Subject: LED spotlight with barn doors

Hello,

We supply schools, small theatres and photo studios that are retiring their tungsten spotlights. We need an LED stage spotlight with four barn-door leaves, about 3,000 a year. It will sell at around 450 euros, so your works cost has to stay under 190.

The LED should take at least 150 W and give warm white light of 3200 K, as it will share the stage with old lamps. The beam should spread between 35 and 50 degrees. An adjustable beam would be welcome, but only if the price allows it. Each leaf swings through at least 120 degrees, stays where it is put, and moves with less than 10 N at its tip.

Users hang the lamp from a truss clamp with an M12 bolt, or stand it on the floor, with no loose parts to lose. On the floor it must stay up on a 6 degree slope. Hung, it must tilt through at least 180 degrees with its cables plugged in, and lock by hand. The suspension must bear six times the lamp's weight without a lasting bend. We also need a point for a safety rope.

Packed, with the leaves folded over the lens, it may be 420 mm long and 310 mm wide. It may weigh 6 kg.

Mains is 100 to 240 V. Control is DMX512, with the address set on the lamp. Our cables have 3-pin XLR plugs and 20 A locking mains plugs, and both must loop on from lamp to lamp.

The lamp runs whole evenings at full power in 25 °C rooms, with the LED's case no hotter than 85 °C. In air of up to 40 °C it may dim itself. It is for dry indoor use, IP20, and must pass EN 60598-2-17.

Regards,
Purchasing

# The design

**What the brief comes down to**

- At 32 V and 5.4 A the LED takes 173 W. About 113 W of that is estimated to become heat.
- A lamp of 5.35 kg weighs 52.5 N, so the suspension must bear 315 N.
- The rear end, with plugs and safety eye, must swing inside whatever the lamp hangs from or stands on.

**Light and heat**

1. *Fixed beam.* A zoom would need the LED, sink and fan on slides, with leads that flex. The cost aim rules that out, so the optics stand still.

2. *Short reflector and one lens.* The reflector is 120 mm long and 120 mm across its mouth. Alone, it would let direct light from the 33 mm LED face spread over 2 × atan(76.5/120) = 65 degrees. A reflector of about 165 mm would reach 50 degrees, but it would fill the barrel and still need a cover glass. So the glass does the work: a bought plano-convex lens, 128 mm across with 300 mm focal length. The estimated beam is 43 degrees.

3. *Fan cooling.* Still air takes about 8 W/m²K, so 113 W at a 50 K rise needs some 0.28 m² of fins. That is twice the fin area chosen here, some 0.55 kg more metal, and it would lose its draught at some tilts. The extruded sink has 20 gaps, 32 deep and 112 long: 20 × 2 × 32 × 112 = 0.14 m². A 92 mm fan blows into it.

4. *One air path.* Air enters at the rear, passes both power boards edge-on, goes through the fan and leaves above and below the fins. The light chamber has no vents, so the fan blows no dust onto the optics.

**A body from three kinds of tool**

5. *Extruded barrel.* A casting 158 mm long would need draft along its whole length. An extrusion needs one cheap die, which also forms the grooves and the four screw ports. The wall is 4 mm, and 2 mm under the grooves.

6. *Die-cast housings.* The bezel, middle housing, rear housing and pivot brackets carry bosses, pegs and slots that would otherwise be machined. At 3,000 lamps a year their dies are worth having. Flat plates between them are laser-cut.

**Hanging and standing on the same straps**

7. *Two nested straps.* One yoke would need a separate foot, which is a loose part. Two steel straps, 30 × 4 mm, spread to stand and nest to hang. Taken as a plain beam, the pair sees 315 × 210/4 = 16,500 N·mm at the 13 mm clamp hole. Each strap has (30 − 13) × 4²/6 = 45 mm³ there, so the stress is 182 MPa against a yield of 355. One strap alone would reach about 365 on the same sum. The lamp must therefore hang by both. A gap of 2.5 mm between them would need an M12 washer, which comes off with the clamp. The gap is 1 mm, and the clamp's bolt draws it shut. That bends each strap by 0.5 mm and adds about 100 MPa, some 280 in all.

   To stand, the straps spread by 78 degrees, and the outer one reaches 192 mm from the pivot. With 64 degrees and 179 mm the front foot would lie only 73 mm ahead, and a push of about 6 N near the hinge of an open top leaf would tip the lamp. At 103 mm it takes 52.5 × 68/304, about 12 N.

8. *Knobs clamp the whole stack.* At 2.5 N·m an M8 thread pulls 2.5/(0.2 × 0.008) = 1,560 N. With friction of 0.2 at a 10 mm radius, each side holds 3.1 N·m. The head's estimated imbalance is 1.9 N·m in all. When the lamp stands, its rear foot bears 17 N at 112 mm, so another 1.9 N·m tries to spread the straps, and both sides together hold 6.2.

9. *Sockets in the belly.* On the end panel, 134 mm behind the pivot, a plug standing 50 mm out would reach 184 mm and hit the inner strap at 183 and the floor at 157. In a bay underneath, the plugs point down and stay within about 152 mm.

10. *Sunken safety eye.* In a dish 16 mm deep the eye reaches 155 mm from the pivot. On the bare panel it would reach 171 and strike the floor.

**Leaves that stay put and fold flat**

11. *Clips on a wire square.* Each leaf turns on a 4 mm wire, gripped by two pairs of spring clips. The wire opens each clip by 0.4 mm, which gives about 100 N. Friction is 2 pairs × 2 clips × 0.2 × 100 N × 2 mm = 160 N·mm, or 1.6 N at the tip. The clips follow wear, which a riveted hinge would not.

12. *Creased long leaves.* The side leaves fold first. Their screw tips stand 6.7 mm ahead of the hinge plane, so a flat leaf above them would stick out over 30 mm at its tip. With a 30 degree crease the folded set stands only about 12 mm ahead.

13. *Ultra-low screws in the door ring.* Their heads are 0.8 mm high and pass 0.7 mm under the folded side leaf. A pan head of 2.4 mm would prop the leaf up.

**How the pieces are made**

- Barrel and heat sink: extruded 6063-T6, sawn, faced, drilled and tapped. A ring groove is turned in the barrel.
- Bezel, brackets and both housings: die-cast A380 with draft and cored bosses, then drilled and tapped. The middle housing's two pads are milled.
- LED plate, rear plate, leaves and board tray: laser-cut 5052-H32. The long leaves and the tray are also bent on the brake.
- Straps: laser-cut S355, bent to a 20 mm inside radius.
- Door ring: laser-cut DC01, welded to the S355 wire square and blackened with it, so the clips grip unpainted steel.
- Lens ring: laser-cut DC01. Lens cushion and display pane: die-cut from silicone and PC sheet. Driver and control boards: FR4, etched and reflowed.
- Clips: stamped C45, hardened. 48,000 a year pay for the die.
- Knobs: glass-filled nylon, moulded over M8 bolts.
- Reflector: spun 1050 aluminium, polished.
- Bought: LED and holder, lens, fan, 48 V 200 W supply, sockets, fuse holder, display and safety eye.

**Assembly, from the middle outwards**

1. Build the LED plate, thermistor, LED, holder and reflector onto the sink.
2. Set this and the barrel on the middle housing's four pegs. Screw them from behind, then add the pivot brackets.
3. Load cushion, lens and lens ring into the bezel from the front, and screw the bezel to the barrel.
4. Fit supply and driver to the tray, tray and fan to the rear plate, and the plate to the middle housing.
5. Equip, wire and earth the rear housing, then close it.
6. Weld and blacken the door frame, clip on the leaves, centre the set on the bezel and screw it tight.
7. Add inner strap, outer strap, washers and knobs.
8. Test earth and insulation.

**Check against the brief**

- LED power, at least 150 W: met, 173 W. With 5 W lost in the driver and 3 W for the fan, the 200 W supply runs at about 90 %.
- 3200 K: met by the chosen LED.
- Beam of 35 to 50 degrees: to be tested, estimate 43.
- Leaf swing of 120 degrees: met, 204 for long leaves and 227 for side leaves.
- Leaves hold, under 10 N: to be tested. The estimate is 1 to 2.2 N, which is light but five to ten times what a leaf's weight needs.
- No loose parts: met for the stand, open for the knobs. The straps are the stand, and they nest without a washer between them. Half a turn slackens the knobs, but they can be screwed right out and lost, so they must be made captive before release.
- 6 degree slope: to be tested. With the straps spread, the front foot lies 103 mm ahead of the pivot and the centre of mass about 35 mm ahead and 155 mm up. It tips forward at atan(68/155), about 24 degrees, and sideways at atan(51/155), about 18.
- Tilt of 180 degrees with cables in: to be tested. The bare lamp tilts at least 217 degrees when hung, and the plugs stay inside the strap, but cables and a safety rope need room there too. They share the 28 mm between strap and safety eye with the clamp bolt's head.
- Locking by hand: met by calculation, 6.2 N·m held against 1.9.
- Six times the weight: met on the nested straps, about 280 MPa with the bolt's pull, against 355. One strap alone misses it, and the lamp still lacks a marking that says to hang it by both.
- Safety rope: met as a fixing point, an M8 lifting eye. Catching a falling lamp through the rear housing's screws is to be tested.
- Packed size: met, about 376 × 273 mm against 420 × 310.
- Mass: met, 5.35 kg against 6.
- Mains, DMX and loops: met by supply, control board and four sockets. The mains loop's heating at a full 20 A is to be tested.
- LED case at 85 °C: to be tested. An estimated 0.43 K/W × 113 W gives a 49 K rise, so about 74 °C in a 25 °C room. In 40 °C air a thermistor dims the light if needed.
- IP20: met, no air slot is wider than 9 mm, and the test finger is 12.
- EN 60598-2-17: to be tested.
- Works cost: not costed, so the 190 euros aren't shown. Bought parts, dies and labour have yet to be priced. The fixed beam, extruded barrel, laser-cut flats, bought supply, and brackets and knobs that are alike on both sides serve it.

Weak spots:

- The head must be held while the knobs are slack.
- The side leaves must fold first. Their clips pass the door screws by only 0.3 mm, so the door set has to be centred.
- Near the hinge of an open top leaf, a push of about 12 N forward or 9 N sideways can tip the standing lamp. Whether that is steady enough is still to be asked of the buyer; more would take longer and wider straps.
- On a floor without grip, about 80 N pressed down on the standing lamp can slide its straps apart. Only the knobs' grip sets the 78 degrees, and a wider spread lets eye and plugs strike the floor at some tilts, so the straps need a stop that the model doesn't have.
- The inner strap's edges swing past the outer strap with only 0.4 mm to spare, so the bent straps must be gauged.
- The middle of the beam may be 6 to 24 % dimmer than its peak, depending on the stipple on the lens. This estimate is to be tested.
- Little room is left between mains tags and supply, so those wires need right-angle receptacles.

design.py (build123d, millimetres) builds the pieces and their assembly, and ends with product, the parts list, where each made piece names the folder of its shop programs. Its other words: bodies: what moves as one, the first standing still; joins: how the copies of a body hold; joints: a tree, each at 0 in the pose drawn; after: joints that move first; holds_by: the pair that keeps a setting, or hand, or load; lifted: off the floor for this move; stops: copies that meet at the end of a range; cables: drawn only; order: each copy with the way it comes from, and how far; show: about six seconds of the product at work; comes_out: pulls right out; carries: the load of its use; yearly: how many are made in a year; spec: the ratings, loads, sizes and flows of such a product. Part 1 of 2:

FILE: design.py
"""LED stage spotlight, 200 W, with barn doors and a split yoke."""

from functools import cache
from math import acos, atan2, cos, degrees, hypot, radians, sin, tan

from build123d import *


def polar(r, *angles):
    return [(r * cos(radians(a)), r * sin(radians(a))) for a in angles]


def corners(x, y, about=(0, 0)):
    return [(about[0] + i * x, about[1] + j * y) for i, j in ((1, 1), (-1, 1), (-1, -1), (1, -1))]


# The lamp's own frame: x along the pivots, y up, z back along the beam from the hinge wire.
CLEAR = {3: 3.4, 4: 4.5, 5: 5.5, 8: 8.5}  # clearance holes
PITCH = {3: 0.5, 4: 0.7, 8: 1.25}
ON_FLOOR = (Align.CENTER, Align.CENTER, Align.MIN)

# Barn doors
WIRE_D, FRAME_W, FRAME_R, FRAME_GAP = 4, 150, 8, 1
RING_T, RING_OD, RING_ID, RING_LOBE = 1.5, 153, 130, 3.8
DOOR_SCREWS = polar(76, 45, 135, 225, 315)
DOOR_HEAD = (6, 0.8)  # ultra-low screw heads, across and high: the side leaves fold over them onto the ring
LEAF_T, LEAF_ROOT, LEAF_CORNER = 1, 5, 4
SIDE_W, SIDE_L = 136, 102
LONG_W, LONG_BELLY, LONG_END, LONG_BLADE = 154, 150, 130, 79
CREASE_AT, CREASE, CREASE_R = 24, 30, 1.5
CLIP_T, CLIP_W, CLIP_L, CLIP_X, CLIP_CORNER, CLIP_SCREW_AT = 0.8, 14, 18, 53, 2, 13
CLIP_NECK, CLIP_WRAP, CLIP_NECK_R, CLIP_LIP = 30, 45, 1.2, 0.9  # the seat's angles before and behind its crown
CLIP_PRELOAD = 0.4  # how far the wire springs each clip open
CLIP_R, CLIP_FACE = (WIRE_D + CLIP_T) / 2, LEAF_T / 2 + CLIP_T

# Bezel and lens
BEZEL_H, BEZEL_FLANGE, BEZEL_R, BEZEL_BORE, BEZEL_WALL, BEZEL_DRAFT = 11.5, 4, 75.5, 65.5, 2.7, 2
LENS_D, LENS_RIM, LENS_CLEAR, LENS_SAG, LENS_AT = 128, 4, 121, 13, 24
LENS_SCREW_R, LENS_FLUTE, LENS_EAR = 68, 4.4, 3.2
LENS_SCREWS = polar(LENS_SCREW_R, 45, 135, 225, 315)
CUSHION_T, CUSHION_SET = 3, 2.4  # 30 Shore A, free and squeezed
SEAT_AT = LENS_AT + LENS_RIM + CUSHION_SET
BEZEL_L = SEAT_AT + BEZEL_WALL

# Barrel
BARREL_R, BARREL_BORE, BARREL_L = 85, 81, 158
GROOVES, GROOVE_W, GROOVE_DEEP = 56, 3, 2
PORT_R, PORT_ANGLES, PORT_BOSS, PORT_SLIT, PORT_THREAD = 80, (22.5, 157.5, 202.5, 337.5), 4.2, 1.7, 16
PORTS = polar(PORT_R, *PORT_ANGLES)
BAND_AT, BAND_W, BAND_DEEP = 146, 2, 0.8
SPIGOT_R, SPIGOT_T, SPIGOT_L, PEG_D = BARREL_BORE - 0.3, 2.2, 3, 4  # the bezel's lip and the middle housing's pegs centre the barrel
PEGS = polar(SPIGOT_R - PEG_D / 2, 55, 125, 235, 305)

# Light engine
PLATE_T, LED_WINDOW = 3, (80, 100)
FINS, FIN_T, FIN_PITCH, FIN_H, SINK_BASE, SINK_L = 21, 1.5, 5, 32, 8, 112
SINK_W = (FINS - 1) * FIN_PITCH + FIN_T
SINK_SCREWS, LED_SCREWS, SENSOR_AT = corners(42.5, 45), corners(17.5, 17.5), (2.5, -41)  # all between fins
COB_W, COB_T, COB_FACE, HOLDER_D, HOLDER_T = 38, 1.5, 33, 62, 4
REFLECTOR_T, REFLECTOR_HOLE, REFLECTOR_BEND = 0.8, 38, 3
REFLECTOR = [(30, 0), (53, 60), (60, 120)]  # inside: foot, middle and mouth; with the stippled lens, a beam of 43 degrees
GROMMET_HOLE, FRONT_GROMMET, REAR_GROMMET = 8, (-58, 0), (-53, 0)

# Middle housing and pivot brackets
MIDDLE_R, MIDDLE_FLAT, MIDDLE_L, MIDDLE_FLANGE, MIDDLE_WALL = 82.5, 70, 68, 4, 2.6
DRAFT_OUT, DRAFT_IN = 0.75, 1.25
HOUSING_SCREWS, FLUTE_R = polar(81.5, 55, 125, 235, 305), 5.5
BEADS, BEAD_R = polar(MIDDLE_R + 1.4, 40, 140, 220, 320), 2
PAD_X, PAD_W, RIB_X, RIB_W = 69, 44, 62.5, 9
MIDDLE_END, MIDDLE_OPENING = 3, (119, 100)
PLATE_SCREWS, BOSS_D, BOSS_H = corners(24, 65), 9, 6
OUTLET_W, OUTLET_L, OUTLET_Y, OUTLET_Z, OUTLET_PITCH, OUTLETS = 8, 46, 70, 32, 12, {1: 3, -1: 5}  # above and below
BRACKET, BRACKET_T, BRACKET_H, BRACKET_BOSS, BRACKET_WALL = (42, 64), 5, 27, 30, 3.5
BRACKET_SCREWS, GUSSET_T = corners(14.5, 25), 4

# Rear housing: z, half width, top, bottom, fullness (2 is round), step in each flank
REAR_R, REAR_L, REAR_WALL, REAR_END, REAR_EDGE = 87, 97, 2.6, 4.5, 6
REAR_ROWS = [(0, REAR_R, REAR_R, -REAR_R, 2, 0), (18, 85, 85, -83.5, 2.05, 0.3), (44, 77, 81, -71, 2.3, 1.4), (70, 67, 76, -56, 2.9, 2.4), (REAR_L, 57, 70, -39, 4, 3)]
STEP_Y, STEP_H = 12, 14

# Socket bay in the belly. The plugs point down, and stay inside the sweep of yokes and floor at every tilt
BAY_W, BAY_Y, BAY_Z, BAY_FRONT, BAY_DRAFT, BAY_FLARE = 76, -35, 14, 3.5, 2, 5
BAY = Pos(0, BAY_Y, BAY_Z) * Rot(X=90 - BAY_DRAFT)  # its ceiling: y to the rear, z outward
SOCKET_HOLE, SOCKET_SCREWS = 24, [(-9.5, 12), (9.5, -12)]  # D-size panel cut-out
MAINS_IN, MAINS_OUT, DMX_IN, DMX_OUT = SOCKETS = [(x, y) for y in (26, 60) for x in (19, -19)]

# End panel
EYE_AT, DISH_DEEP, DISH_R, DISH_MOUTH, DISH_FLOOR, DISH_WALL, DISH_RIB = (0, 15), 16, 13, 20.5, 5, 3.8, (3, 11)  # sunk, the eye clears yokes and floor
FUSE_AT, FUSE_HOLE, FUSE_FLAT = (40, -14), 12.5, 5.6  # the flat keeps the holder from turning
BOND_AT, BOND_H = (44, 4), 8  # boss for the housing's own earth screw
INLET_W, INLET_L, INLET_PITCH = 6, 17.5, 9
INLETS = [(k * INLET_PITCH, y) for y, ks in ((25.5, (-5, -4, -3, 3, 4, 5)), (4.5, (-5, -4, -3, 3)), (-16.5, (-5, -4, -3, -2, -1, 1, 2, 3))) for k in ks]
BAY_INLETS, BAY_INLET_L, BAY_INLET_Y = 8, 28, -56  # in the bay's front wall

# Electrics
FAN_W, FAN_T, FAN_BORE, FAN_SCREWS = 92, 25, 88, corners(41.25, 41.25)  # 92 mm fan, holes 82.5 apart
TRAY_W, TRAY_L, TRAY_T, TRAY_R, TRAY_Y, TRAY_SIDE, TRAY_Z = 116, 58, 2, 2, 42, 32, 35  # holds both power boards along the air stream
FOOT_X, FOOT_W = 74, 22
TRAY_STUDS = [(x, TRAY_Y - TRAY_SIDE + FOOT_W / 2) for x in (67, -67)]
TRAY_UNDER = Pos(0, TRAY_Y, TRAY_Z) * Rot(X=90)  # on its top face, z down
TRAY_OVER = Pos(0, TRAY_Y - TRAY_T, TRAY_Z) * Rot(X=-90)  # on its lower face, z up
BOARD_T, BOARD_CORNER, BOARD_HOLE, STANDOFF_D = 1.6, 3, 3.2, 4.2
SUPPLY, SUPPLY_HOLES, SUPPLY_STANDOFF = (101.6, 50.8, 29), (47.6, 22.2), 8  # 2 x 4 inch open frame
DRIVER, DRIVER_HOLES, DRIVER_STANDOFF = (90, 44), (41, 18), 5
HEAT_PAD, HEAT_PAD_AT = (44, 36), (2, 2)  # under the choke, diode, switch and shunts
CONTROL, CONTROL_AT, CONTROL_HOLES, CONTROL_GAP = (72, 26), (0, 50), (31, 8.5), 7
BUTTONS, BUTTON_HOLE = [(x, -8) for x in (-18, -6, 6, 18)], 4.8  # on the control board
DISPLAY, DISPLAY_AT, DISPLAY_PINS, DISPLAY_WINDOW = (38, 12), (0, 4.5), -17.5, (26, 8)
PANE, PANE_T, PANE_CORNER = (34, 14), 1, 2
DRIVER_PLUGS = {"48 V": (-38, -5), "LED": (-38, 3), "dim": (30, -9)}  # pin 1 of the power plugs; the return lies 4 and 8 further out
CONTROL_PLUGS = {"12 V": (-21.5, -8), "fan": (-11, -7), "sensor": (-1, -8), "dim": (9, -8), "DMX": (20, -8)}
PLUG_WAYS = {"12 V": (4, 1.25), "fan": (2, 2), "sensor": (2, 1.5), "dim": (2, 1.25), "DMX": (3, 1.25)}  # JST GH, PH and ZH: ways and pitch
EARTH_AT, TOOTHED_T = (64, -30), 0.5
LEAD_BEND, FLAG_TIER = 3.7, 4  # every wire's bend radius, in diameters; between the two wires on a mains tag

# Yokes and knobs
STRAP_W, STRAP_T, STRAP_R, CLAMP_HOLE, CLAMP_PITCH = 30, 4, 20, 13, 36  # M12 truss clamp
YOKE_DROP, NEST_GAP = 190, 1  # the clamp's bolt draws the nested straps together, without a washer; they bear eight times the lamp's weight
FRICTION_T, WASHER_T, COLLAR_D = 1.5, 1.6, 12  # the friction washers' collars sit in the inner strap
INNER_X = PAD_X + BRACKET_H + FRICTION_T  # the straps' inner faces
OUTER_X = INNER_X + STRAP_T + FRICTION_T
# Along the middle of the strip: half width, drop to the knee, drop to the base; and the pivot hole
INNER = (INNER_X + STRAP_T / 2, 144, YOKE_DROP - STRAP_T - NEST_GAP, COLLAR_D + 0.3)
OUTER = (OUTER_X + STRAP_T / 2, 150, YOKE_DROP, CLEAR[8])
KNOB_L, KNOB_D, KNOB_AT, KNOB_HUB = 57, 19, 18.5, 16
KNOB_GROOVES, KNOB_PITCH, KNOB_GROOVE, KNOB_WEB = 7, 5.4, 2.2, 3
BOLT_L, BOLT_AT, BOLT_AF, BOLT_HEAD = 45, 14, 13, 5.3  # ISO 4017 M8

# Stations along the beam
RING_Z = WIRE_D / 2
BEZEL_Z = RING_Z + RING_T
BARREL_Z = BEZEL_Z + BEZEL_H
LED_PLATE_Z = BARREL_Z + BARREL_L
MIDDLE_Z = LED_PLATE_Z + PLATE_T
PIVOT_Z = MIDDLE_Z + MIDDLE_L / 2
REAR_PLATE_Z = MIDDLE_Z + MIDDLE_L
REAR_Z = REAR_PLATE_Z + PLATE_T
PANEL_Z = REAR_Z + REAR_L
CONTROL_Z = PANEL_Z - REAR_END - CONTROL_GAP - BOARD_T

TILT, OUTER_LEAN, KNOB_TURN = 19, 40, 25
OPEN = {"top": 96, "near": 66, "bottom": 53, "far": 63}
HEIGHT = (OUTER[2] + STRAP_T / 2) * cos(radians(OUTER_LEAN)) + STRAP_W / 2 * sin(radians(OUTER_LEAN))
INNER_FOOT = (STRAP_W / 2, INNER[2] + STRAP_T / 2)
INNER_LEAN = degrees(atan2(*INNER_FOOT) + acos(HEIGHT / hypot(*INNER_FOOT)))


def turned(*points):
    """A solid of revolution about z from (r, z) corners."""
    with BuildPart() as part:
        with BuildSketch(Plane.XZ):
            with BuildLine():
                Polyline(*points, close=True)
            make_face()
        revolve(axis=Axis.Z)
    return part.part


def drafted(r, height, angle):
    """A pin that stands on z = 0 and narrows upward."""
    return turned((0, 0), (r, 0), (r - height * tan(radians(angle)), height), (0, height))


def tapped(d, thread, depth):
    """A blind tapped hole that goes up from z = 0, with the drill's point."""
    r = (d - PITCH[d]) / 2
    return turned((0, 0), (d / 2, 0), (d / 2, thread), (r, thread), (r, depth), (0, depth + 0.6 * r))


def plate(sketch, thickness):
    with BuildPart() as part:
        extrude(sketch, thickness)
    return part.part


# ---------------------------------------------------------------- barn doors

def make_wire_frame():
    h = FRAME_W / 2
    with BuildPart() as frame:
        with BuildLine() as path:
            FilletPolyline((FRAME_GAP / 2, -h), (h, -h), (h, h), (-h, h), (-h, -h), (-FRAME_GAP / 2, -h), radius=FRAME_R)
        with BuildSketch(Plane((FRAME_GAP / 2, -h, 0), z_dir=(1, 0, 0))):
            Circle(WIRE_D / 2)
        sweep(path=path.wire())
    return frame.part


def make_door_ring():
    with BuildSketch() as ring:
        Circle(RING_OD / 2)
        with Locations(*DOOR_SCREWS):
            Circle(RING_LOBE)
        fillet(ring.vertices().filter_by(lambda v: abs(hypot(v.X, v.Y) - RING_OD / 2) < 0.01 and abs(v.Y) > 1), 40)
        Circle(RING_ID / 2, mode=Mode.SUBTRACT)
        with Locations(*DOOR_SCREWS):
            Circle(CLEAR[3] / 2, mode=Mode.SUBTRACT)
    return plate(ring.sketch, RING_T)


def make_side_leaf():
    """The hinge runs along x; the leaf points along y, its beam side is -z."""
    with BuildPart() as leaf:
        with BuildSketch():
            with Locations((0, (LEAF_ROOT + SIDE_L) / 2)):
                RectangleRounded(SIDE_W, SIDE_L - LEAF_ROOT, LEAF_CORNER)
            with Locations((CLIP_X, CLIP_SCREW_AT), (-CLIP_X, CLIP_SCREW_AT)):
                Circle(CLEAR[3] / 2, mode=Mode.SUBTRACT)
        extrude(amount=LEAF_T / 2, both=True)
    return leaf.part


@cache
def long_leaf_flats():
    """The root up to the crease, and the blade from y = 0 on."""
    with BuildSketch() as root:
        Polygon((LONG_END / 2, LEAF_ROOT), (LONG_W / 2, CREASE_AT), (-LONG_W / 2, CREASE_AT), (-LONG_END / 2, LEAF_ROOT), align=None)
        fillet(root.vertices().group_by(Axis.Y)[0], LEAF_CORNER)
        with Locations((CLIP_X, CLIP_SCREW_AT), (-CLIP_X, CLIP_SCREW_AT)):
            Circle(CLEAR[3] / 2, mode=Mode.SUBTRACT)
    with BuildSketch() as blade:
        with BuildLine():
            for side in (1, -1):
                ThreePointArc((side * LONG_W / 2, 0), (side * LONG_BELLY / 2, LONG_BLADE / 2), (side * LONG_END / 2, LONG_BLADE))
            Line((LONG_END / 2, LONG_BLADE), (-LONG_END / 2, LONG_BLADE))
            Line((LONG_W / 2, 0), (-LONG_W / 2, 0))
        make_face()
        fillet(blade.vertices().group_by(Axis.Y)[-1], LEAF_CORNER / 2)
    return root.sketch, blade.sketch


def make_long_leaf():
    root, blade = long_leaf_flats()
    crease = Axis((0, CREASE_AT, -CREASE_R - LEAF_T / 2), (-1, 0, 0))
    with BuildPart() as leaf:
        extrude(root, LEAF_T / 2, both=True)
        revolve(leaf.faces().sort_by(Axis.Y)[-1], crease, CREASE)
        extrude((Pos(0, CREASE_AT) * blade).rotate(crease, CREASE), LEAF_T / 2, both=True)
    return leaf.part


def clip_line():
    """On the middle of the strip, as (y, z): the tab's end, the knee, and the start, crown and end of the seat."""
    seat = [(y, z - CLIP_PRELOAD) for y, z in polar(CLIP_R, 90 - CLIP_NECK, 90, 90 + CLIP_WRAP)]
    z = CLIP_FACE - CLIP_T / 2
    return (CLIP_L, z), (seat[0][0] + (seat[0][1] - z) / tan(radians(CLIP_NECK)), z), *seat


def make_clip():
    """A leaf spring, unloaded. Two are screwed tight to the leaf, one on each face, and pinch the bare wire with about 100 N: 2 N at the leaf's tip."""
    line = clip_line()
    with BuildPart() as clip:
        with BuildLine(Plane.YZ) as path:
            FilletPolyline(*line[:3], radius=CLIP_NECK_R + CLIP_T / 2)
            seat = ThreePointArc(*line[2:])
            Line(seat @ 1, seat @ 1 + (seat % 1) * CLIP_LIP)
        with BuildSketch(Plane.XZ.offset(-CLIP_L)):
            with Locations((0, line[0][1])):
                Rectangle(CLIP_W, CLIP_T)
        sweep(path=path.wire())
        fillet(clip.edges().filter_by(Axis.Z).group_by(Axis.Y)[-1], CLIP_CORNER)
        with Locations((0, CLIP_SCREW_AT)):
            Hole(CLEAR[3] / 2)
    return clip.part


# ---------------------------------------------------------------- bezel, lens and barrel

def lens_ears(r):
    with BuildSketch() as ears:
        with PolarLocations(LENS_SCREW_R - 3, 4, 45):
            SlotCenterToCenter(6, 2 * r)
    return ears.sketch


@cache
def bezel_casting():
    slope, w, flange = tan(radians(BEZEL_DRAFT)), BEZEL_WALL, BEZEL_H - BEZEL_FLANGE
    with BuildPart() as bezel:
        add(turned((0, 0), (BEZEL_R, 0), (BEZEL_R + 0.4, flange), (BARREL_R - 0.15, flange), (BARREL_R, BEZEL_H), (BEZEL_R - w + 0.6, BEZEL_H),
                   (BEZEL_R - w, w), (BEZEL_BORE + w, w), (BEZEL_BORE + w - (BEZEL_L - w) * slope, BEZEL_L), (0, BEZEL_L)))
        fillet(bezel.edges().filter_by(GeomType.CIRCLE).filter_by_position(Axis.Z, 1, flange), 0.8)
        split(bisect_by=Plane((0, 0.5 - BARREL_R, BEZEL_H), z_dir=(0, 1, slope / 2)))  # a flat underneath for the gate
        with Locations(Pos(Z=flange + 1) * Rot(X=180)):
            with Locations(*DOOR_SCREWS):
                add(drafted(RING_LOBE, flange + 1, 3))
        with Locations(*[(x, y, 1) for x, y in LENS_SCREWS]):
            add(drafted(LENS_FLUTE + w, BEZEL_L - 1, BEZEL_DRAFT))
        with BuildSketch(Plane.XY.offset(BEZEL_H)):
            Circle(SPIGOT_R)
            Circle(SPIGOT_R - SPIGOT_T, mode=Mode.SUBTRACT)
            with Locations(*PORTS):
                Circle(PORT_BOSS + 3.5, mode=Mode.SUBTRACT)
        extrude(amount=SPIGOT_L, taper=5)
        add(drafted(BEZEL_BORE, SEAT_AT, BEZEL_DRAFT), mode=Mode.SUBTRACT)
        add(Pos(Z=SEAT_AT) * drafted(LENS_CLEAR / 2 + 0.2, w, 4), mode=Mode.SUBTRACT)
        extrude(lens_ears(LENS_FLUTE), LENS_AT, taper=BEZEL_DRAFT, mode=Mode.SUBTRACT)
    return bezel.part


def make_bezel():
    with BuildPart() as bezel:
        add(bezel_casting())
        for places, d, z, depth in ((DOOR_SCREWS, 3, 0, BEZEL_H), (LENS_SCREWS, 3, LENS_AT, BEZEL_L), (PORTS, CLEAR[4], 0, BEZEL_H)):
            with Locations(*[(x, y, z) for x, y in places]):
                Cylinder(d / 2, depth, align=ON_FLOOR, mode=Mode.SUBTRACT)
    return bezel.part


def make_lens_ring():
    with BuildSketch() as ring:
        Circle(LENS_D / 2)
        add(lens_ears(LENS_EAR))
        Circle(LENS_CLEAR / 2 + 0.5, mode=Mode.SUBTRACT)
        with Locations(*LENS_SCREWS):
            Circle(CLEAR[3] / 2, mode=Mode.SUBTRACT)
    return plate(ring.sketch, RING_T)


def make_lens_cushion():
    return washer(LENS_CLEAR, LENS_D, CUSHION_T)


@cache
def barrel_section():
    root = BARREL_R - GROOVE_DEEP
    with BuildSketch() as section:
        Circle(BARREL_R)
        Circle(BARREL_BORE, mode=Mode.SUBTRACT)
        with Locations(*PORTS):
            Circle(PORT_BOSS)
        fillet(section.face().inner_wires()[0].vertices().filter_by(lambda v: abs(v.Y) > 1), 2)
        with PolarLocations(root + GROOVE_DEEP, GROOVES, 180 / GROOVES):
            RectangleRounded(2 * GROOVE_DEEP, GROOVE_W, 0.8, mode=Mode.SUBTRACT)
        with Locations(*[Pos(*p) * Rot(Z=a) for p, a in zip(PORTS, PORT_ANGLES)]):
            Circle((4 - PITCH[4]) / 2, mode=Mode.SUBTRACT)
            Rectangle(BARREL_R - PORT_R, PORT_SLIT, align=(Align.MIN, Align.CENTER), mode=Mode.SUBTRACT)
    return section.sketch


def make_barrel():
    with BuildPart() as barrel:
        extrude(barrel_section(), BARREL_L)
        add(Pos(Z=BAND_AT) * washer(2 * (BARREL_R - BAND_DEEP), 2 * BARREL_R + 2, BAND_W), mode=Mode.SUBTRACT)
        with Locations(*[(x, y, z) for x, y in PORTS for z in (0, BARREL_L - PORT_THREAD)]):
            Cylinder(4 / 2, PORT_THREAD, align=ON_FLOOR, mode=Mode.SUBTRACT)  # M4
    return barrel.part


# ---------------------------------------------------------------- light engine

def make_led_plate():
    with BuildSketch() as disc:
        Circle(BARREL_R)
        RectangleRounded(*LED_WINDOW, 20, mode=Mode.SUBTRACT)
        for places, d in ((PORTS, CLEAR[4]), (PEGS, PEG_D + 0.5), (SINK_SCREWS, CLEAR[3]), ([FRONT_GROMMET], GROMMET_HOLE)):
            with Locations(*places):
                Circle(d / 2, mode=Mode.SUBTRACT)
    return plate(disc.sketch, PLATE_T)

@cache
def sink_section():
    with BuildSketch() as section:
        Rectangle(SINK_W, SINK_BASE + FIN_H, align=(Align.CENTER, Align.MIN))
        with Locations((0, SINK_BASE + FIN_H)):
            with GridLocations(FIN_PITCH, 0, FINS - 1, 1):
                SlotOverall(2 * FIN_H, FIN_PITCH - FIN_T, rotation=90, mode=Mode.SUBTRACT)
        fillet(section.vertices().group_by(Axis.Y)[-1], 0.5)
    return section.sketch


def make_heat_sink():  # the fins stand upright, in line with the air outlets
    with BuildPart() as sink:
        extrude(Plane.XZ * sink_section(), SINK_L / 2, both=True)
        with Locations(*SINK_SCREWS, *LED_SCREWS, SENSOR_AT):
            Cylinder(3 / 2, SINK_BASE + 2, align=ON_FLOOR, mode=Mode.SUBTRACT)  # M3
    return sink.part

@cache
def reflector_line():
    with BuildLine() as line:
        Line((REFLECTOR_HOLE / 2, 0), REFLECTOR[0])
        ThreePointArc(*REFLECTOR)
        fillet(line.vertices().sort_by(Axis.X)[1], REFLECTOR_BEND)
    return line.wire()


def make_reflector():
    with BuildPart() as reflector:
        with BuildSketch(Plane.XZ):
            with BuildLine():
                offset(reflector_line(), REFLECTOR_T, side=Side.RIGHT)
            make_face()
        revolve(axis=Axis.Z)
        with Locations(*LED_SCREWS):
            Cylinder(CLEAR[3] / 2, 3 * REFLECTOR_T, mode=Mode.SUBTRACT)
    return reflector.part


# ---------------------------------------------------------------- middle housing and pivots

def middle_outline(inside):
    wall = MIDDLE_WALL if inside else 0
    with BuildSketch() as outline:
        Circle(MIDDLE_R - wall)
        Rectangle(2 * (MIDDLE_FLAT - wall - 0.5 * inside), 3 * MIDDLE_R, mode=Mode.INTERSECT)
        with Locations(*HOUSING_SCREWS):
            Circle(FLUTE_R + wall, mode=Mode.SUBTRACT)
        if inside:  # ribs for the brackets' screws
            with Locations(*corners(RIB_X + RIB_W, BRACKET_SCREWS[0][1])):
                Rectangle(2 * RIB_W, RIB_W, mode=Mode.SUBTRACT)
        fillet(outline.vertices().filter_by(lambda v: abs(v.Y) > 1), 2)
    return outline.sketch


def slots(count, pitch, width, length, y, z):
    """Air slots that start inside the wall at y, and widen outward."""
    with BuildPart() as cutter:
        with BuildSketch(Plane((0, y, z), x_dir=(1, 0, 0), z_dir=(0, y, 0))):
            with GridLocations(pitch, 0, count, 1):
                RectangleRounded(width, length, 0.35 * width)
        extrude(amount=REAR_R - abs(y), taper=-2)
    return cutter.part


@cache
def middle_forms():
    """The outer body, the room inside it, and the air outlets above and below."""
    floor = MIDDLE_L - MIDDLE_END
    with BuildPart() as outer:
        extrude(middle_outline(False), MIDDLE_L)
        draft(outer.faces().sort_by(Axis.Z)[1:-1], Plane.XY, DRAFT_OUT)
        with Locations(*BEADS):
            add(drafted(BEAD_R, MIDDLE_L, -DRAFT_OUT), mode=Mode.SUBTRACT)
        add(drafted(BARREL_R, MIDDLE_FLANGE, 3))
        with Locations(*[Pos(*p) * Rot(X=180) for p in PEGS]):
            add(drafted(PEG_D / 2, PLATE_T + SPIGOT_L, 2))
    with BuildPart() as room:
        extrude(middle_outline(True), floor)
        draft(room.faces().sort_by(Axis.Z)[1:-1], Plane.XY, DRAFT_IN)
        with Locations(Pos(Z=floor) * Rot(X=180)):
            with Locations(*PLATE_SCREWS):
                add(drafted(BOSS_D / 2, BOSS_H, 4), mode=Mode.SUBTRACT)
        with BuildSketch(Plane.XY.offset(floor)):
            RectangleRounded(*MIDDLE_OPENING, 6)
        extrude(amount=MIDDLE_END, taper=4)
    return outer.part, room.part, {side: slots(n, OUTLET_PITCH, OUTLET_W, OUTLET_L, side * OUTLET_Y, OUTLET_Z) for side, n in OUTLETS.items()}


def make_middle_housing():
    outer, room, outlets = middle_forms()
    with BuildPart() as housing:
        add(outer)
        add([room, *outlets.values()], mode=Mode.SUBTRACT)
        with Locations(*PORTS):
            Cylinder(CLEAR[4] / 2, MIDDLE_FLANGE, align=ON_FLOOR, mode=Mode.SUBTRACT)
        with Locations(*[(x, y, MIDDLE_L) for x, y in PLATE_SCREWS]):
            Cylinder(4 / 2, 2 * (MIDDLE_END + BOSS_H), mode=Mode.SUBTRACT)  # M4
        for side in (1, -1):
            with Locations(Plane((side * PAD_X, 0, MIDDLE_L / 2), x_dir=(0, 0, 1), z_dir=(side, 0, 0))):
                Box(PAD_W, 2 * MIDDLE_R, 5, align=ON_FLOOR, mode=Mode.SUBTRACT)
                with Locations(*BRACKET_SCREWS):
                    Cylinder(4 / 2, 2 * RIB_W, mode=Mode.SUBTRACT)  # M4
    return housing.part


@cache
def bracket_casting():
    r, w, h = BRACKET_BOSS / 2, BRACKET_WALL, BRACKET_H
    with BuildPart() as bracket:
        with BuildSketch():
            RectangleRounded(*BRACKET, 6)
        extrude(amount=BRACKET_T, taper=3)
        add(drafted(r + h * tan(radians(2)), h, 2))
        fillet(bracket.edges(Select.NEW), 1.2)
        with BuildSketch(Plane.XY.offset(BRACKET_T)):
            Rectangle(GUSSET_T + 1, BRACKET[1] - 4)
        with BuildSketch(Plane.XY.offset(h - 4)):
            Rectangle(GUSSET_T - 0.5, BRACKET_BOSS - 2)
        loft()
        pocket = turned((3 + w, 0), (r - w + 1.2, 0), (r - w + 0.2, h - w), (4 + w, h - w))  # cored from behind
        add(pocket.fillet(1, pocket.edges().group_by(Axis.Z)[-1].filter_by(GeomType.CIRCLE)), mode=Mode.SUBTRACT)
        add(drafted(3.2, h, 2), mode=Mode.SUBTRACT)
    return bracket.part


def make_pivot_bracket():
    with BuildPart() as bracket:
        add(bracket_casting())
        Cylinder(8 / 2, BRACKET_H, align=ON_FLOOR, mode=Mode.SUBTRACT)  # M8
        with Locations(*BRACKET_SCREWS):
            Cylinder(CLEAR[4] / 2, BRACKET_T, align=ON_FLOOR, mode=Mode.SUBTRACT)
    return bracket.part


# ---------------------------------------------------------------- rear end

def make_rear_plate():
    with BuildSketch() as disc:
        Circle(REAR_R)
        for places, d in (([(0, 0)], FAN_BORE - 2), (FAN_SCREWS, CLEAR[5]), (HOUSING_SCREWS + PLATE_SCREWS, CLEAR[4]),
                          ([EARTH_AT, *TRAY_STUDS], 4), ([REAR_GROMMET], GROMMET_HOLE)):
            with Locations(*places):
                Circle(d / 2, mode=Mode.SUBTRACT)
    return plate(disc.sketch, PLATE_T)


def make_board_tray():
    x, top, low, r = (TRAY_W - TRAY_T) / 2, TRAY_Y - TRAY_T / 2, TRAY_Y - TRAY_SIDE, TRAY_R + TRAY_T / 2
    with BuildPart() as tray:
        with BuildLine(Plane.XY.offset(TRAY_Z)) as channel:
            FilletPolyline((x, low), (x, top), (-x, top), (-x, low), radius=r)
        with BuildSketch(Plane((x, low, TRAY_Z), x_dir=(1, 0, 0), z_dir=(0, 1, 0))):
            Rectangle(TRAY_T, TRAY_L)
        sweep(path=channel.wire())
        with BuildLine(Plane.XZ.offset(-low - FOOT_W / 2)) as foot:
            FilletPolyline((x, TRAY_Z), (x, TRAY_T / 2), (FOOT_X, TRAY_T / 2), radius=r)
        with BuildSketch(Plane.XY.offset(TRAY_Z)):
            with Locations((x, low + FOOT_W / 2)):
                Rectangle(TRAY_T, FOOT_W)
        mirror(sweep(path=foot.wire()), Plane.YZ)
        with Locations(*TRAY_STUDS):
            Hole(CLEAR[4] / 2)
        with Locations(TRAY_UNDER):
            with Locations(*corners(*SUPPLY_HOLES), *corners(*DRIVER_HOLES)):
                Cylinder(STANDOFF_D / 2, TRAY_T, align=ON_FLOOR, mode=Mode.SUBTRACT)
    return tray.part


def rear_loft(wall, length, edge):
    """The rear housing's shape, a wall's thickness in from its skin."""
    with BuildPart() as body:
        for z, half, top, bottom, n, step in REAR_ROWS:
            steep = min(z / 30, 1)  # sides and belly slope in behind the rim
            half, top, bottom = half - wall * (1 + 0.08 * steep), top - wall, bottom + wall * (1 + 0.2 * steep)
            outline = []
            for c, s in polar(1, *range(90, 450, 9)):
                k = (abs(c) ** n + abs(s) ** n) ** (1 / n)
                y = (top + bottom + (top - bottom) * s / k) / 2
                above = min(max((y - STEP_Y) / STEP_H + 0.5, 0), 1)
                outline.append(((half - step * sin(radians(90 * above)) ** 2) * c / k, y))
            with BuildSketch(Plane.XY.offset(z)):
                with BuildLine():
                    add(Edge.make_spline(outline, periodic=True, parameters=list(range(len(outline) + 1))))
                make_face()
        loft()
        if length < REAR_L:
            split(bisect_by=Plane.XY.offset(length), keep=Keep.BOTTOM)
        fillet(body.edges().group_by(Axis.Z)[-1], edge)
    return body.part


def bay(side=0, ceiling=0, ahead=0):
    """The socket bay, open below and behind, grown by its walls."""
    high = REAR_R + BAY_Y + ceiling + 10
    with BuildPart() as pocket:
        with BuildSketch(Plane.XY.offset(BAY_Z - ahead)) as section:
            with Locations((0, BAY_Y + ceiling)):
                Trapezoid(BAY_W + 2 * (side + high * tan(radians(BAY_FLARE))), high, 90 - BAY_FLARE, align=(Align.CENTER, Align.MAX))
            fillet(section.vertices(), 3 + side)
        extrude(amount=REAR_L, taper=-BAY_DRAFT)
        fillet(pocket.edges().group_by(Axis.Z)[0], 1.5 + side)
    return pocket.part


def dish(wall=0, floor=0):
    """The safety eye's dish, grown by its walls."""
    seat, slope = REAR_L - DISH_DEEP - floor, (DISH_MOUTH - DISH_R) / DISH_DEEP
    cone = turned((0, seat), (DISH_R + wall - floor * slope / 2, seat), (DISH_MOUTH + wall + slope, REAR_L + 1), (0, REAR_L + 1))
    return Pos(*EYE_AT) * cone.fillet(1.5, cone.edges().group_by(Axis.Z)[0].filter_by(GeomType.CIRCLE))


@cache
def rear_forms():
    """The outer body, the room inside it with the openings of panel and bay, and the sockets' holes."""
    floor = REAR_L - REAR_END
    with BuildPart() as outer:
        add(rear_loft(0, REAR_L, REAR_EDGE))
        add([bay(), dish()], mode=Mode.SUBTRACT)
        with BuildSketch(Plane.XY.offset(REAR_L - PANE_T)):
            with Locations(Vector(CONTROL_AT) + DISPLAY_AT):
                RectangleRounded(PANE[0] + 0.5, PANE[1] + 0.5, PANE_CORNER)
        extrude(amount=2 * PANE_T, taper=-5, mode=Mode.SUBTRACT)
    with BuildPart() as room:
        add(rear_loft(REAR_WALL, floor, 3))
        add(bay(REAR_WALL, REAR_END, BAY_FRONT), mode=Mode.SUBTRACT)
        add(dish(DISH_WALL, DISH_FLOOR), mode=Mode.SUBTRACT)
        with Locations(*HOUSING_SCREWS):
            add(Pos(Z=-1) * drafted(4.2, REAR_L, -1.75), mode=Mode.SUBTRACT)
        for places, r, high in ((corners(*CONTROL_HOLES, CONTROL_AT), 3.7, CONTROL_GAP), ([BOND_AT], 4.6, BOND_H)):
            with Locations(*[Pos(x, y, floor) * Rot(X=180) for x, y in places]):
                add(drafted(r, high, 4), mode=Mode.SUBTRACT)
        with BuildSketch(Plane.XY.offset(floor - DISH_RIB[1])):  # ribs lead the safety eye's load to the walls
            with Locations(EYE_AT):
                Rectangle(2 * REAR_R, DISH_RIB[0] - 1)
                Rectangle(DISH_RIB[0] - 1, REAR_R, align=(Align.CENTER, Align.MAX))
        extrude(amount=DISH_RIB[1] + 1, taper=-2.5, mode=Mode.SUBTRACT)
        with BuildSketch(Plane.XY.offset(floor)):
            with Locations(*INLETS):
                RectangleRounded(INLET_W, INLET_L, 2)
            with Locations(FUSE_AT):
                Circle(FUSE_HOLE / 2 + 0.4)
                with Locations((FUSE_FLAT + 0.4, 0)):
                    Rectangle(2, FUSE_HOLE, align=(Align.MIN, Align.CENTER), mode=Mode.SUBTRACT)
            with Locations(CONTROL_AT):
                with Locations(*BUTTONS):
                    Circle(BUTTON_HOLE / 2 + 0.4)
        extrude(amount=REAR_END, taper=5)
        with BuildSketch(Plane.XY.offset(floor)):
            with Locations(Vector(CONTROL_AT) + DISPLAY_AT):
                RectangleRounded(*DISPLAY_WINDOW, 1.5)
        extrude(amount=REAR_END - PANE_T, taper=5)
        with BuildSketch(Plane((0, BAY_INLET_Y, BAY_Z - BAY_FRONT))):
            with GridLocations(INLET_PITCH, 0, BAY_INLETS, 1):
                RectangleRounded(INLET_W, BAY_INLET_L, 2)
        extrude(amount=BAY_FRONT, taper=5)
        add(Pos(*EYE_AT, REAR_L - DISH_DEEP - DISH_FLOOR) * drafted(CLEAR[8] / 2 + 0.4, DISH_FLOOR, 4.5))
    sockets = [BAY * Pos(*p, -REAR_END - 1) * drafted(SOCKET_HOLE / 2 - 0.1, REAR_END + 2, -5) for p in SOCKETS]
    return outer.part, room.part, {-1: Part() + sockets}


SOCKET_TAPS = [(x + u, y + v) for x, y in SOCKETS for u, v in SOCKET_SCREWS]
REAR_TAPS = [(HOUSING_SCREWS, 0, 4, 11, 14),  # blind holes: places, z, thread, its length, depth drilled
             (corners(*CONTROL_HOLES, CONTROL_AT), REAR_L - REAR_END - CONTROL_GAP, 3, 5.5, 7.5), ([BOND_AT], REAR_L - REAR_END - BOND_H, 4, 8, 10)]


def make_rear_housing():
    outer, room, sockets = rear_forms()
    with BuildPart() as housing:
        add(outer)
        add(room, mode=Mode.SUBTRACT)
        add(sockets[-1], mode=Mode.SUBTRACT)
        for places, z, *tap in REAR_TAPS:
            with Locations(*[(x, y, z) for x, y in places]):
                add(tapped(*tap), mode=Mode.SUBTRACT)
        with Locations(*[BAY * Pos(*p) for p in SOCKET_TAPS]):
            Cylinder(3 / 2, 2 * REAR_END + 1, mode=Mode.SUBTRACT)  # M3
    return housing.part


def make_display_pane():
    return plate(RectangleRounded(*PANE, PANE_CORNER), PANE_T)


def board(size, spacing):
    with BuildSketch() as outline:
        RectangleRounded(*size, BOARD_CORNER)
        with Locations(*corners(*spacing)):
            Circle(BOARD_HOLE / 2, mode=Mode.SUBTRACT)
    return plate(outline.sketch, BOARD_T)


def make_driver_board():
    return board(DRIVER, DRIVER_HOLES)


def make_control_board():
    return board(CONTROL, CONTROL_HOLES)


# ---------------------------------------------------------------- yokes and knobs

def strap(half, knee, drop, pivot):
    """The pivots lie on the x axis, the base below them."""
    base = half - (drop - knee)
    with BuildPart() as yoke:
        with BuildLine(Plane.XZ) as path:
            FilletPolyline((half, 0), (half, -knee), (base, -drop), (-base, -drop), (-half, -knee), (-half, 0), radius=STRAP_R + STRAP_T / 2)
        with BuildSketch():
            with Locations((half, 0)):
                Rectangle(STRAP_T, STRAP_W)
        sweep(path=path.wire())
        with Locations(Pos(half) * Rot(Y=90), Pos(-half) * Rot(Y=90)):
            Cylinder(STRAP_W / 2, STRAP_T)
            Cylinder(pivot / 2, STRAP_T, mode=Mode.SUBTRACT)
        with Locations((0, 0, -drop)):
            with GridLocations(CLAMP_PITCH, 0, 3, 1):
                Cylinder(CLAMP_HOLE / 2, STRAP_T, mode=Mode.SUBTRACT)
    return yoke.part


def make_outer_yoke():
    return strap(*OUTER)


def make_inner_yoke():  # its clamp holes match the outer yoke's
    return strap(*INNER)


@cache
def knob_bolt():
    with BuildPart() as bolt:
        with BuildSketch():
            RegularPolygon(BOLT_AF / 2, 6, major_radius=False)
        extrude(amount=BOLT_HEAD)
        add(turned((0, 0), (4, 0), (4, 0.6 - BOLT_L), (3.4, -BOLT_L), (0, -BOLT_L)))
    return bolt.part


@cache
def knob_body():
    with BuildPart() as knob:
        with BuildSketch(Plane.XY.offset(KNOB_AT)):
            SlotOverall(KNOB_L, KNOB_D)
            split(bisect_by=Plane.XZ)
        revolve(axis=Axis((0, 0, KNOB_AT), (1, 0, 0)))
        add(drafted(KNOB_HUB / 2, KNOB_AT, -1.5))
        for k in range(KNOB_GROOVES):
            x = (k - KNOB_GROOVES // 2) * KNOB_PITCH
            over_head = abs(x) < BOLT_AF / 2 + 2
            floors = [(1, BOLT_AT + BOLT_HEAD + 2.5 - KNOB_AT)] if over_head else [(1, KNOB_WEB / 2), (-1, KNOB_WEB / 2)]
            for side, floor in floors:
                with BuildSketch(Plane((x, 0, KNOB_AT + side * floor), x_dir=(1, 0, 0), z_dir=(0, 0, side))):
                    Rectangle(KNOB_GROOVE, 2 * KNOB_D)
                extrude(amount=KNOB_D / 2, taper=-1.5, mode=Mode.SUBTRACT)
        with BuildSketch(Plane((0, 0, KNOB_AT + 4), x_dir=(1, 0, 0), z_dir=(0, 0, -1))):  # the ends are cored
            with GridLocations(KNOB_L - 12.5, 0, 2, 1):
                SlotOverall(10, 5, rotation=90)
        extrude(amount=KNOB_D, taper=-1, mode=Mode.SUBTRACT)
    return knob.part


def make_knob():
    with BuildPart() as knob:
        add(knob_body())
        add(Pos(Z=BOLT_AT) * knob_bolt(), mode=Mode.SUBTRACT)
    return knob.part


# ---------------------------------------------------------------- bought parts
# At their mounting sizes, without latches, keyways and small detail

def washer(bore, outside, thickness):
    return turned((bore / 2, 0), (outside / 2, 0), (outside / 2, thickness), (bore / 2, thickness))


@cache
def screw(d, length, head, high, crown, key):
    with BuildPart() as part:
        add(turned((0, -length), (0.39 * d, -length), (d / 2, 0.12 * d - length), (d / 2, 0), (head / 2, 0), (head / 2, high), (0, high)))
        fillet(part.edges().group_by(Axis.Z)[-1], crown)
        with BuildSketch(Plane.XY.offset(high)):
            if key:
                RegularPolygon(key / 2, 6, major_radius=False)
            else:
                Rectangle(0.55 * head, 0.14 * head)
                Rectangle(0.14 * head, 0.55 * head)
        extrude(amount=-0.55 * high, mode=Mode.SUBTRACT)
    return part.part


def cap(length):
    """ISO 4762 M4"""
    return screw(4, length, 7, 4, 0.4, 3)


def pan(length):
    """ISO 7045 M3"""
    return screw(3, length, 5.6, 2.4, 1.2, 0)


def nut(d, across, high):
    with BuildSketch() as hexagon:
        RegularPolygon(across / 2, 6, major_radius=False)
        Circle(d / 2, mode=Mode.SUBTRACT)
    return plate(hexagon.sketch, high)


def lens():
    """Plano-convex, 300 mm focal length; the stipple on its flat back spreads the light by 5 degrees"""
    with BuildPart() as part:
        with BuildSketch(Plane.XZ):
            with BuildLine():
                Polyline((0, -LENS_SAG), (0, LENS_RIM), (LENS_D / 2, LENS_RIM), (LENS_D / 2, 0), (LENS_CLEAR / 2, 0))
                TangentArc((0, -LENS_SAG), (LENS_CLEAR / 2, 0), tangent=(1, 0))
            make_face()
        revolve(axis=Axis.Z)
    return part.part


def cob_led():
    with BuildPart() as part:
        Box(COB_W, COB_W, COB_T, rotation=(0, 0, 45), align=ON_FLOOR)
        Cylinder(COB_FACE / 2, COB_T + 0.8, align=ON_FLOOR)
    return part.part


def led_holder():
    with BuildPart() as part:
        add(washer(COB_FACE + 2, HOLDER_D, HOLDER_T))
        Box(COB_W + 0.2, COB_W + 0.2, COB_T, rotation=(0, 0, 45), align=ON_FLOOR, mode=Mode.SUBTRACT)
        with Locations(*LED_SCREWS):
            Hole(CLEAR[3] / 2)
    return part.part


def ring_lug(d):
    with BuildPart() as part:
        add(washer(d + 0.3, 2 * d + 1, 0.8))
        with Locations((d + 3, 0)):
            Box(9, 4, 0.8, align=ON_FLOOR)
        with Locations((d + 6, 0)):
            Box(6, 4, 3.5, align=ON_FLOOR)
    return part.part


def grommet():
    r = GROMMET_HOLE / 2
    return turned((2.8, -1.5), (5.5, -1.5), (5.5, 0), (r, 0), (r, PLATE_T), (5.5, PLATE_T), (5.5, PLATE_T + 1.5), (2.8, PLATE_T + 1.5))


def fan():
    with BuildPart() as part:
        with BuildSketch():
            RectangleRounded(FAN_W, FAN_W, 5)
            Circle(FAN_BORE / 2, mode=Mode.SUBTRACT)
            Circle(17)
            with Locations(*FAN_SCREWS):
                Circle(3.8 / 2, mode=Mode.SUBTRACT)
        extrude(amount=FAN_T)
        with PolarLocations(30, 4, 45):
            Box(32, 3, 2.5, align=ON_FLOOR)
        with Locations((0, 0, FAN_T / 2 + 1)):
            with PolarLocations(28, 7):
                Box(27, 20, 1.2, rotation=(45, 0, 0))
    return part.part


def supply():
    with BuildPart() as part:
        add(board(SUPPLY[:2], SUPPLY_HOLES))
        Box(76, SUPPLY[1] - 4, SUPPLY[2], align=ON_FLOOR)
        with GridLocations(90, 0, 2, 1):  # mains at +x, 48 V and 12 V at -x
            Box(9, 30, 12, align=ON_FLOOR)
    return part.part


SOCKET_DEEP, SOCKET_FLANGE, SOCKET_PINS = 28, 2, [(-4, 0), (4, 0), (0, -4.5)]
FEMALE_TAGS = (1, 0, 2)  # a female XLR is the male's mirror image: pins 1 and 2 change places

def socket(kind):
    """D-size panel socket: its flange lies on z = 0, its three tags point to -z."""
    with BuildPart() as part:
        with BuildSketch():
            RectangleRounded(26, 31, 3.5)
            with Locations(*SOCKET_SCREWS):
                Circle(3.2 / 2, mode=Mode.SUBTRACT)
        extrude(amount=SOCKET_FLANGE)
        with Locations(Rot(Y=180)):
            Cylinder(SOCKET_HOLE / 2 - 0.2, SOCKET_DEEP - 7, align=ON_FLOOR)
            with Locations(*SOCKET_PINS):
                Cylinder(1.2, SOCKET_DEEP, align=ON_FLOOR)
        with BuildSketch(Plane.XY.offset(SOCKET_FLANGE)):
            Circle(9.7)
            if kind == "male":
                with Locations(*SOCKET_PINS):
                    Circle(1.2, mode=Mode.SUBTRACT)
            else:
                Circle(7.8 if kind == "female" else 5.5, mode=Mode.SUBTRACT)
            if kind == "female":
                with Locations(*SOCKET_PINS):
                    Circle(1.25)
        extrude(amount=-17, mode=Mode.SUBTRACT)
    return part.part


def fuse_holder():
    with BuildPart() as part:
        add(turned((0, -32), (1.5, -32), (1.5, -26), (5, -26), (5, -13), (6, -13), (6, 0), (7.5, 0), (7.5, 2), (5.5, 2), (5.5, 8), (0, 8)))
        with Locations((FUSE_FLAT - 0.25, 0)):
            Box(2, FUSE_HOLE, 13, align=(Align.MIN, Align.CENTER, Align.MAX), mode=Mode.SUBTRACT)
    return part.part


def eye_bolt():
    """DIN 580 M8, with a long shank."""
    with BuildPart() as part:
        add(turned((0, -18), (4, -18), (4, 0), (10, 0), (10, 2.5), (5, 6), (0, 6)))
        with Locations((0, 0, 18)):
            Torus(14, 3.9, rotation=(0, 90, 0))
    return part.part

def friction_washer():
    r, top = COLLAR_D / 2, FRICTION_T + STRAP_T / 2 - 0.2
    return turned((4.2, 0), (STRAP_W / 2, 0), (STRAP_W / 2, FRICTION_T), (r, FRICTION_T), (r, top), (4.2, top))


def display():
    """The module's board and glass, on its through-hole header and a foam foot."""
    with BuildPart() as part:
        for (x, z), size in (((DISPLAY_PINS, 0), (2.5, 10.2, 2.5)), ((15, 0), (6, 10, 2.5)), ((0, 2.5), (*DISPLAY, 1.2)),
                             ((1, 3.7), (30, 11.5, 1.5)), ((DISPLAY_PINS, 3.7), (1.5, 9, 1.3))):
            with Locations((x, 0, z)):
                Box(*size, align=ON_FLOOR)
    return part.part


def button():
    with BuildPart() as part:
        Box(6, 6, 3.5, align=ON_FLOOR)
        Cylinder(1.75, 13, align=ON_FLOOR)
    return part.part


# ---------------------------------------------------------------- assembly

PIVOT = Pos(Z=HEIGHT)
LAMP = PIVOT * Rot(Y=TILT) * Plane((-PIVOT_Z, 0, 0), x_dir=(0, 1, 0), z_dir=(1, 0, 0)).location
HINGES = {name: LAMP * Rot(Z=90 * k) * Pos(Y=FRAME_W / 2) * Rot(X=OPEN[name] - 90) for k, name in enumerate(OPEN)}


def back(z, at=(0, 0)):
    """A place in the lamp whose z points to the rear."""
    return LAMP * Pos(*at, z)


def front(z, at=(0, 0)):
    """A place in the lamp whose z points along the beam."""
    return back(z, at) * Rot(X=180)


def sides(x):
    """The near and the far place on the pivots' axis, z outward."""
    return [LAMP * Plane((side * x, 0, PIVOT_Z), x_dir=(0, 0, 1), z_dir=(side, 0, 0)).location for side in (-1, 1)]


KNOBS = [place * Rot(Z=side * KNOB_TURN) for side, place in zip((1, -1), sides(OUTER_X + STRAP_T + WASHER_T))]
CLIPS = [hinge * Pos(x) for hinge in HINGES.values() for x in (-CLIP_X, CLIP_X)]
ON_SUPPLY = back(REAR_Z) * TRAY_UNDER * Pos(Z=SUPPLY_STANDOFF)
ON_DRIVER = back(REAR_Z) * TRAY_OVER * Pos(Z=DRIVER_STANDOFF)
IN_BAY = back(REAR_Z) * BAY

if __name__ == "__main__":
    long_leaf, side_leaf, clip, bracket, knob = make_long_leaf(), make_side_leaf(), make_clip(), make_pivot_bracket(), make_knob()
    on_board = back(CONTROL_Z + BOARD_T, CONTROL_AT)
    earths = [back(REAR_Z, EARTH_AT) * Rot(Z=90), front(PANEL_Z - REAR_END - BOND_H, BOND_AT) * Rot(Z=165)]
    under_eye = front(PANEL_Z - DISH_DEEP - DISH_FLOOR, EYE_AT)
    assembly = Compound(children=[
        PIVOT * Rot(Y=-OUTER_LEAN) * Rot(Z=90) * make_outer_yoke(),  # Outer yoke-1
        PIVOT * Rot(Y=INNER_LEAN) * Rot(Z=90) * make_inner_yoke(),  # Inner yoke-1
        *[p * Rot(X=turn) * friction_washer() for x, turn in ((INNER_X - FRICTION_T, 0), (OUTER_X, 180)) for p in sides(x)],  # Friction washer
        *[p * washer(8.4, 16, WASHER_T) for p in sides(OUTER_X + STRAP_T)],  # Washer
        *[p * knob for p in KNOBS],  # Knob
        *[p * Pos(Z=BOLT_AT) * knob_bolt() for p in KNOBS],  # Knob bolt
        *[p * bracket for p in sides(PAD_X)],  # Pivot bracket
        *[p * Pos(*q) * cap(12) for p in sides(PAD_X + BRACKET_T) for q in BRACKET_SCREWS],  # Bracket screw
        back(MIDDLE_Z) * make_middle_housing(),  # Middle housing-1
        back(LED_PLATE_Z) * make_led_plate(),  # LED plate-1
        back(MIDDLE_Z) * make_heat_sink(),  # Heat sink-1
        *[front(LED_PLATE_Z, p) * pan(10) for p in SINK_SCREWS],  # Sink screw
        front(MIDDLE_Z) * cob_led(),  # COB LED-1
        front(MIDDLE_Z) * led_holder(),  # LED holder-1
        front(MIDDLE_Z - HOLDER_T - REFLECTOR_T) * make_reflector(),  # Reflector-1
        *[front(MIDDLE_Z - HOLDER_T - REFLECTOR_T, p) * pan(12) for p in LED_SCREWS],  # LED screw
        front(MIDDLE_Z, SENSOR_AT) * Rot(Z=180) * ring_lug(3),  # Thermistor-1
        front(MIDDLE_Z - 0.8, SENSOR_AT) * pan(8),  # Sensor screw-1
        *[back(z, p) * grommet() for z, p in ((LED_PLATE_Z, FRONT_GROMMET), (REAR_PLATE_Z, REAR_GROMMET))],  # Grommet
        back(BARREL_Z) * make_barrel(),  # Barrel-1
        *[back(MIDDLE_Z + MIDDLE_FLANGE, p) * cap(20) for p in PORTS],  # Barrel screw
        back(BEZEL_Z) * make_bezel(),  # Bezel-1
        *[front(BARREL_Z - BEZEL_FLANGE, p) * cap(16) for p in PORTS],  # Bezel screw
        back(BEZEL_Z + SEAT_AT - CUSHION_T) * make_lens_cushion(),  # Lens cushion-1
        back(BEZEL_Z + LENS_AT) * lens(),  # Lens-1
        back(BEZEL_Z + LENS_AT - RING_T) * make_lens_ring(),  # Lens ring-1
        *[front(BEZEL_Z + LENS_AT - RING_T, p) * pan(8) for p in LENS_SCREWS],  # Lens screw
        back(RING_Z) * make_door_ring(),  # Door ring-1
        back(0) * make_wire_frame(),  # Wire frame-1
        *[front(RING_Z, p) * screw(3, 10, *DOOR_HEAD, 0.3, 0) for p in DOOR_SCREWS],  # Door screw
        *[HINGES[name] * long_leaf for name in ("top", "bottom")],  # Long leaf
        *[HINGES[name] * side_leaf for name in ("near", "far")],  # Side leaf
        *[p * Rot(Y=turn) * clip for p in CLIPS for turn in (0, 180)],  # Clip
        *[p * Pos(0, CLIP_SCREW_AT, -CLIP_FACE) * Rot(X=180) * pan(8) for p in CLIPS],  # Clip screw
        *[p * Pos(0, CLIP_SCREW_AT, CLIP_FACE) * nut(3, 5.5, 4) for p in CLIPS],  # Clip nut
        back(REAR_PLATE_Z) * make_rear_plate(),  # Rear plate-1
        *[back(REAR_Z + TOOTHED_T, p) * cap(12) for p in PLATE_SCREWS],  # Plate screw
        back(REAR_PLATE_Z - FAN_T) * fan(),  # Fan-1
        *[back(REAR_Z, p) * screw(4.8, 13, 9.1, 4, 1.6, 0) for p in FAN_SCREWS],  # Fan screw
        back(REAR_Z) * make_board_tray(),  # Board tray-1
        *[back(REAR_PLATE_Z, p) * Cylinder(2, 12, align=ON_FLOOR) for p in TRAY_STUDS],  # Tray stud
        *[back(REAR_Z + TRAY_T, p) * nut(4, 7, 5) for p in TRAY_STUDS],  # Tray nut
        *[ON_SUPPLY * Pos(*p, -SUPPLY_STANDOFF) * washer(3, STANDOFF_D, SUPPLY_STANDOFF) for p in corners(*SUPPLY_HOLES)],  # Standoff
        *[ON_DRIVER * Pos(*p, -DRIVER_STANDOFF) * washer(3, STANDOFF_D, DRIVER_STANDOFF) for p in corners(*DRIVER_HOLES)],  # Driver standoff
        ON_SUPPLY * supply(),  # Power supply-1
        ON_DRIVER * make_driver_board(),  # Driver board-1
        ON_DRIVER * Pos(*HEAT_PAD_AT) * Rot(X=180) * Box(*HEAT_PAD, DRIVER_STANDOFF - TRAY_T, align=ON_FLOOR),  # Thermal pad-1
        *[on * Pos(*p, BOARD_T) * pan(6) for on, at in ((ON_SUPPLY, SUPPLY_HOLES), (ON_DRIVER, DRIVER_HOLES)) for p in corners(*at)],  # Board screw
        back(REAR_PLATE_Z, EARTH_AT) * Cylinder(2, 12, align=ON_FLOOR),  # Earth stud-1
        *[p * washer(4.3, 8, TOOTHED_T) for p in earths + [back(REAR_Z, q) for q in PLATE_SCREWS]],  # Toothed washer
        *[p * Pos(Z=TOOTHED_T) * ring_lug(4) for p in earths],  # Earth lug
        earths[0] * Pos(Z=TOOTHED_T + 0.8) * nut(4, 7, 5),  # Earth nut-1
        earths[1] * Pos(Z=TOOTHED_T + 0.8) * screw(4, 8, 8, 3.1, 1.6, 0),  # Earth screw-1
        back(REAR_Z) * make_rear_housing(),  # Rear housing-1
        *[front(REAR_PLATE_Z, p) * cap(12) for p in HOUSING_SCREWS],  # Housing screw
        IN_BAY * Pos(*MAINS_IN) * socket("mains"),  # Mains inlet-1
        IN_BAY * Pos(*MAINS_OUT) * socket("mains"),  # Mains outlet-1
        IN_BAY * Pos(*DMX_IN) * socket("male"),  # DMX input-1
        IN_BAY * Pos(*DMX_OUT) * socket("female"),  # DMX output-1
        *[IN_BAY * Pos(*p, SOCKET_FLANGE) * pan(8) for p in SOCKET_TAPS],  # Socket screw
        back(PANEL_Z, FUSE_AT) * fuse_holder(),  # Fuse holder-1
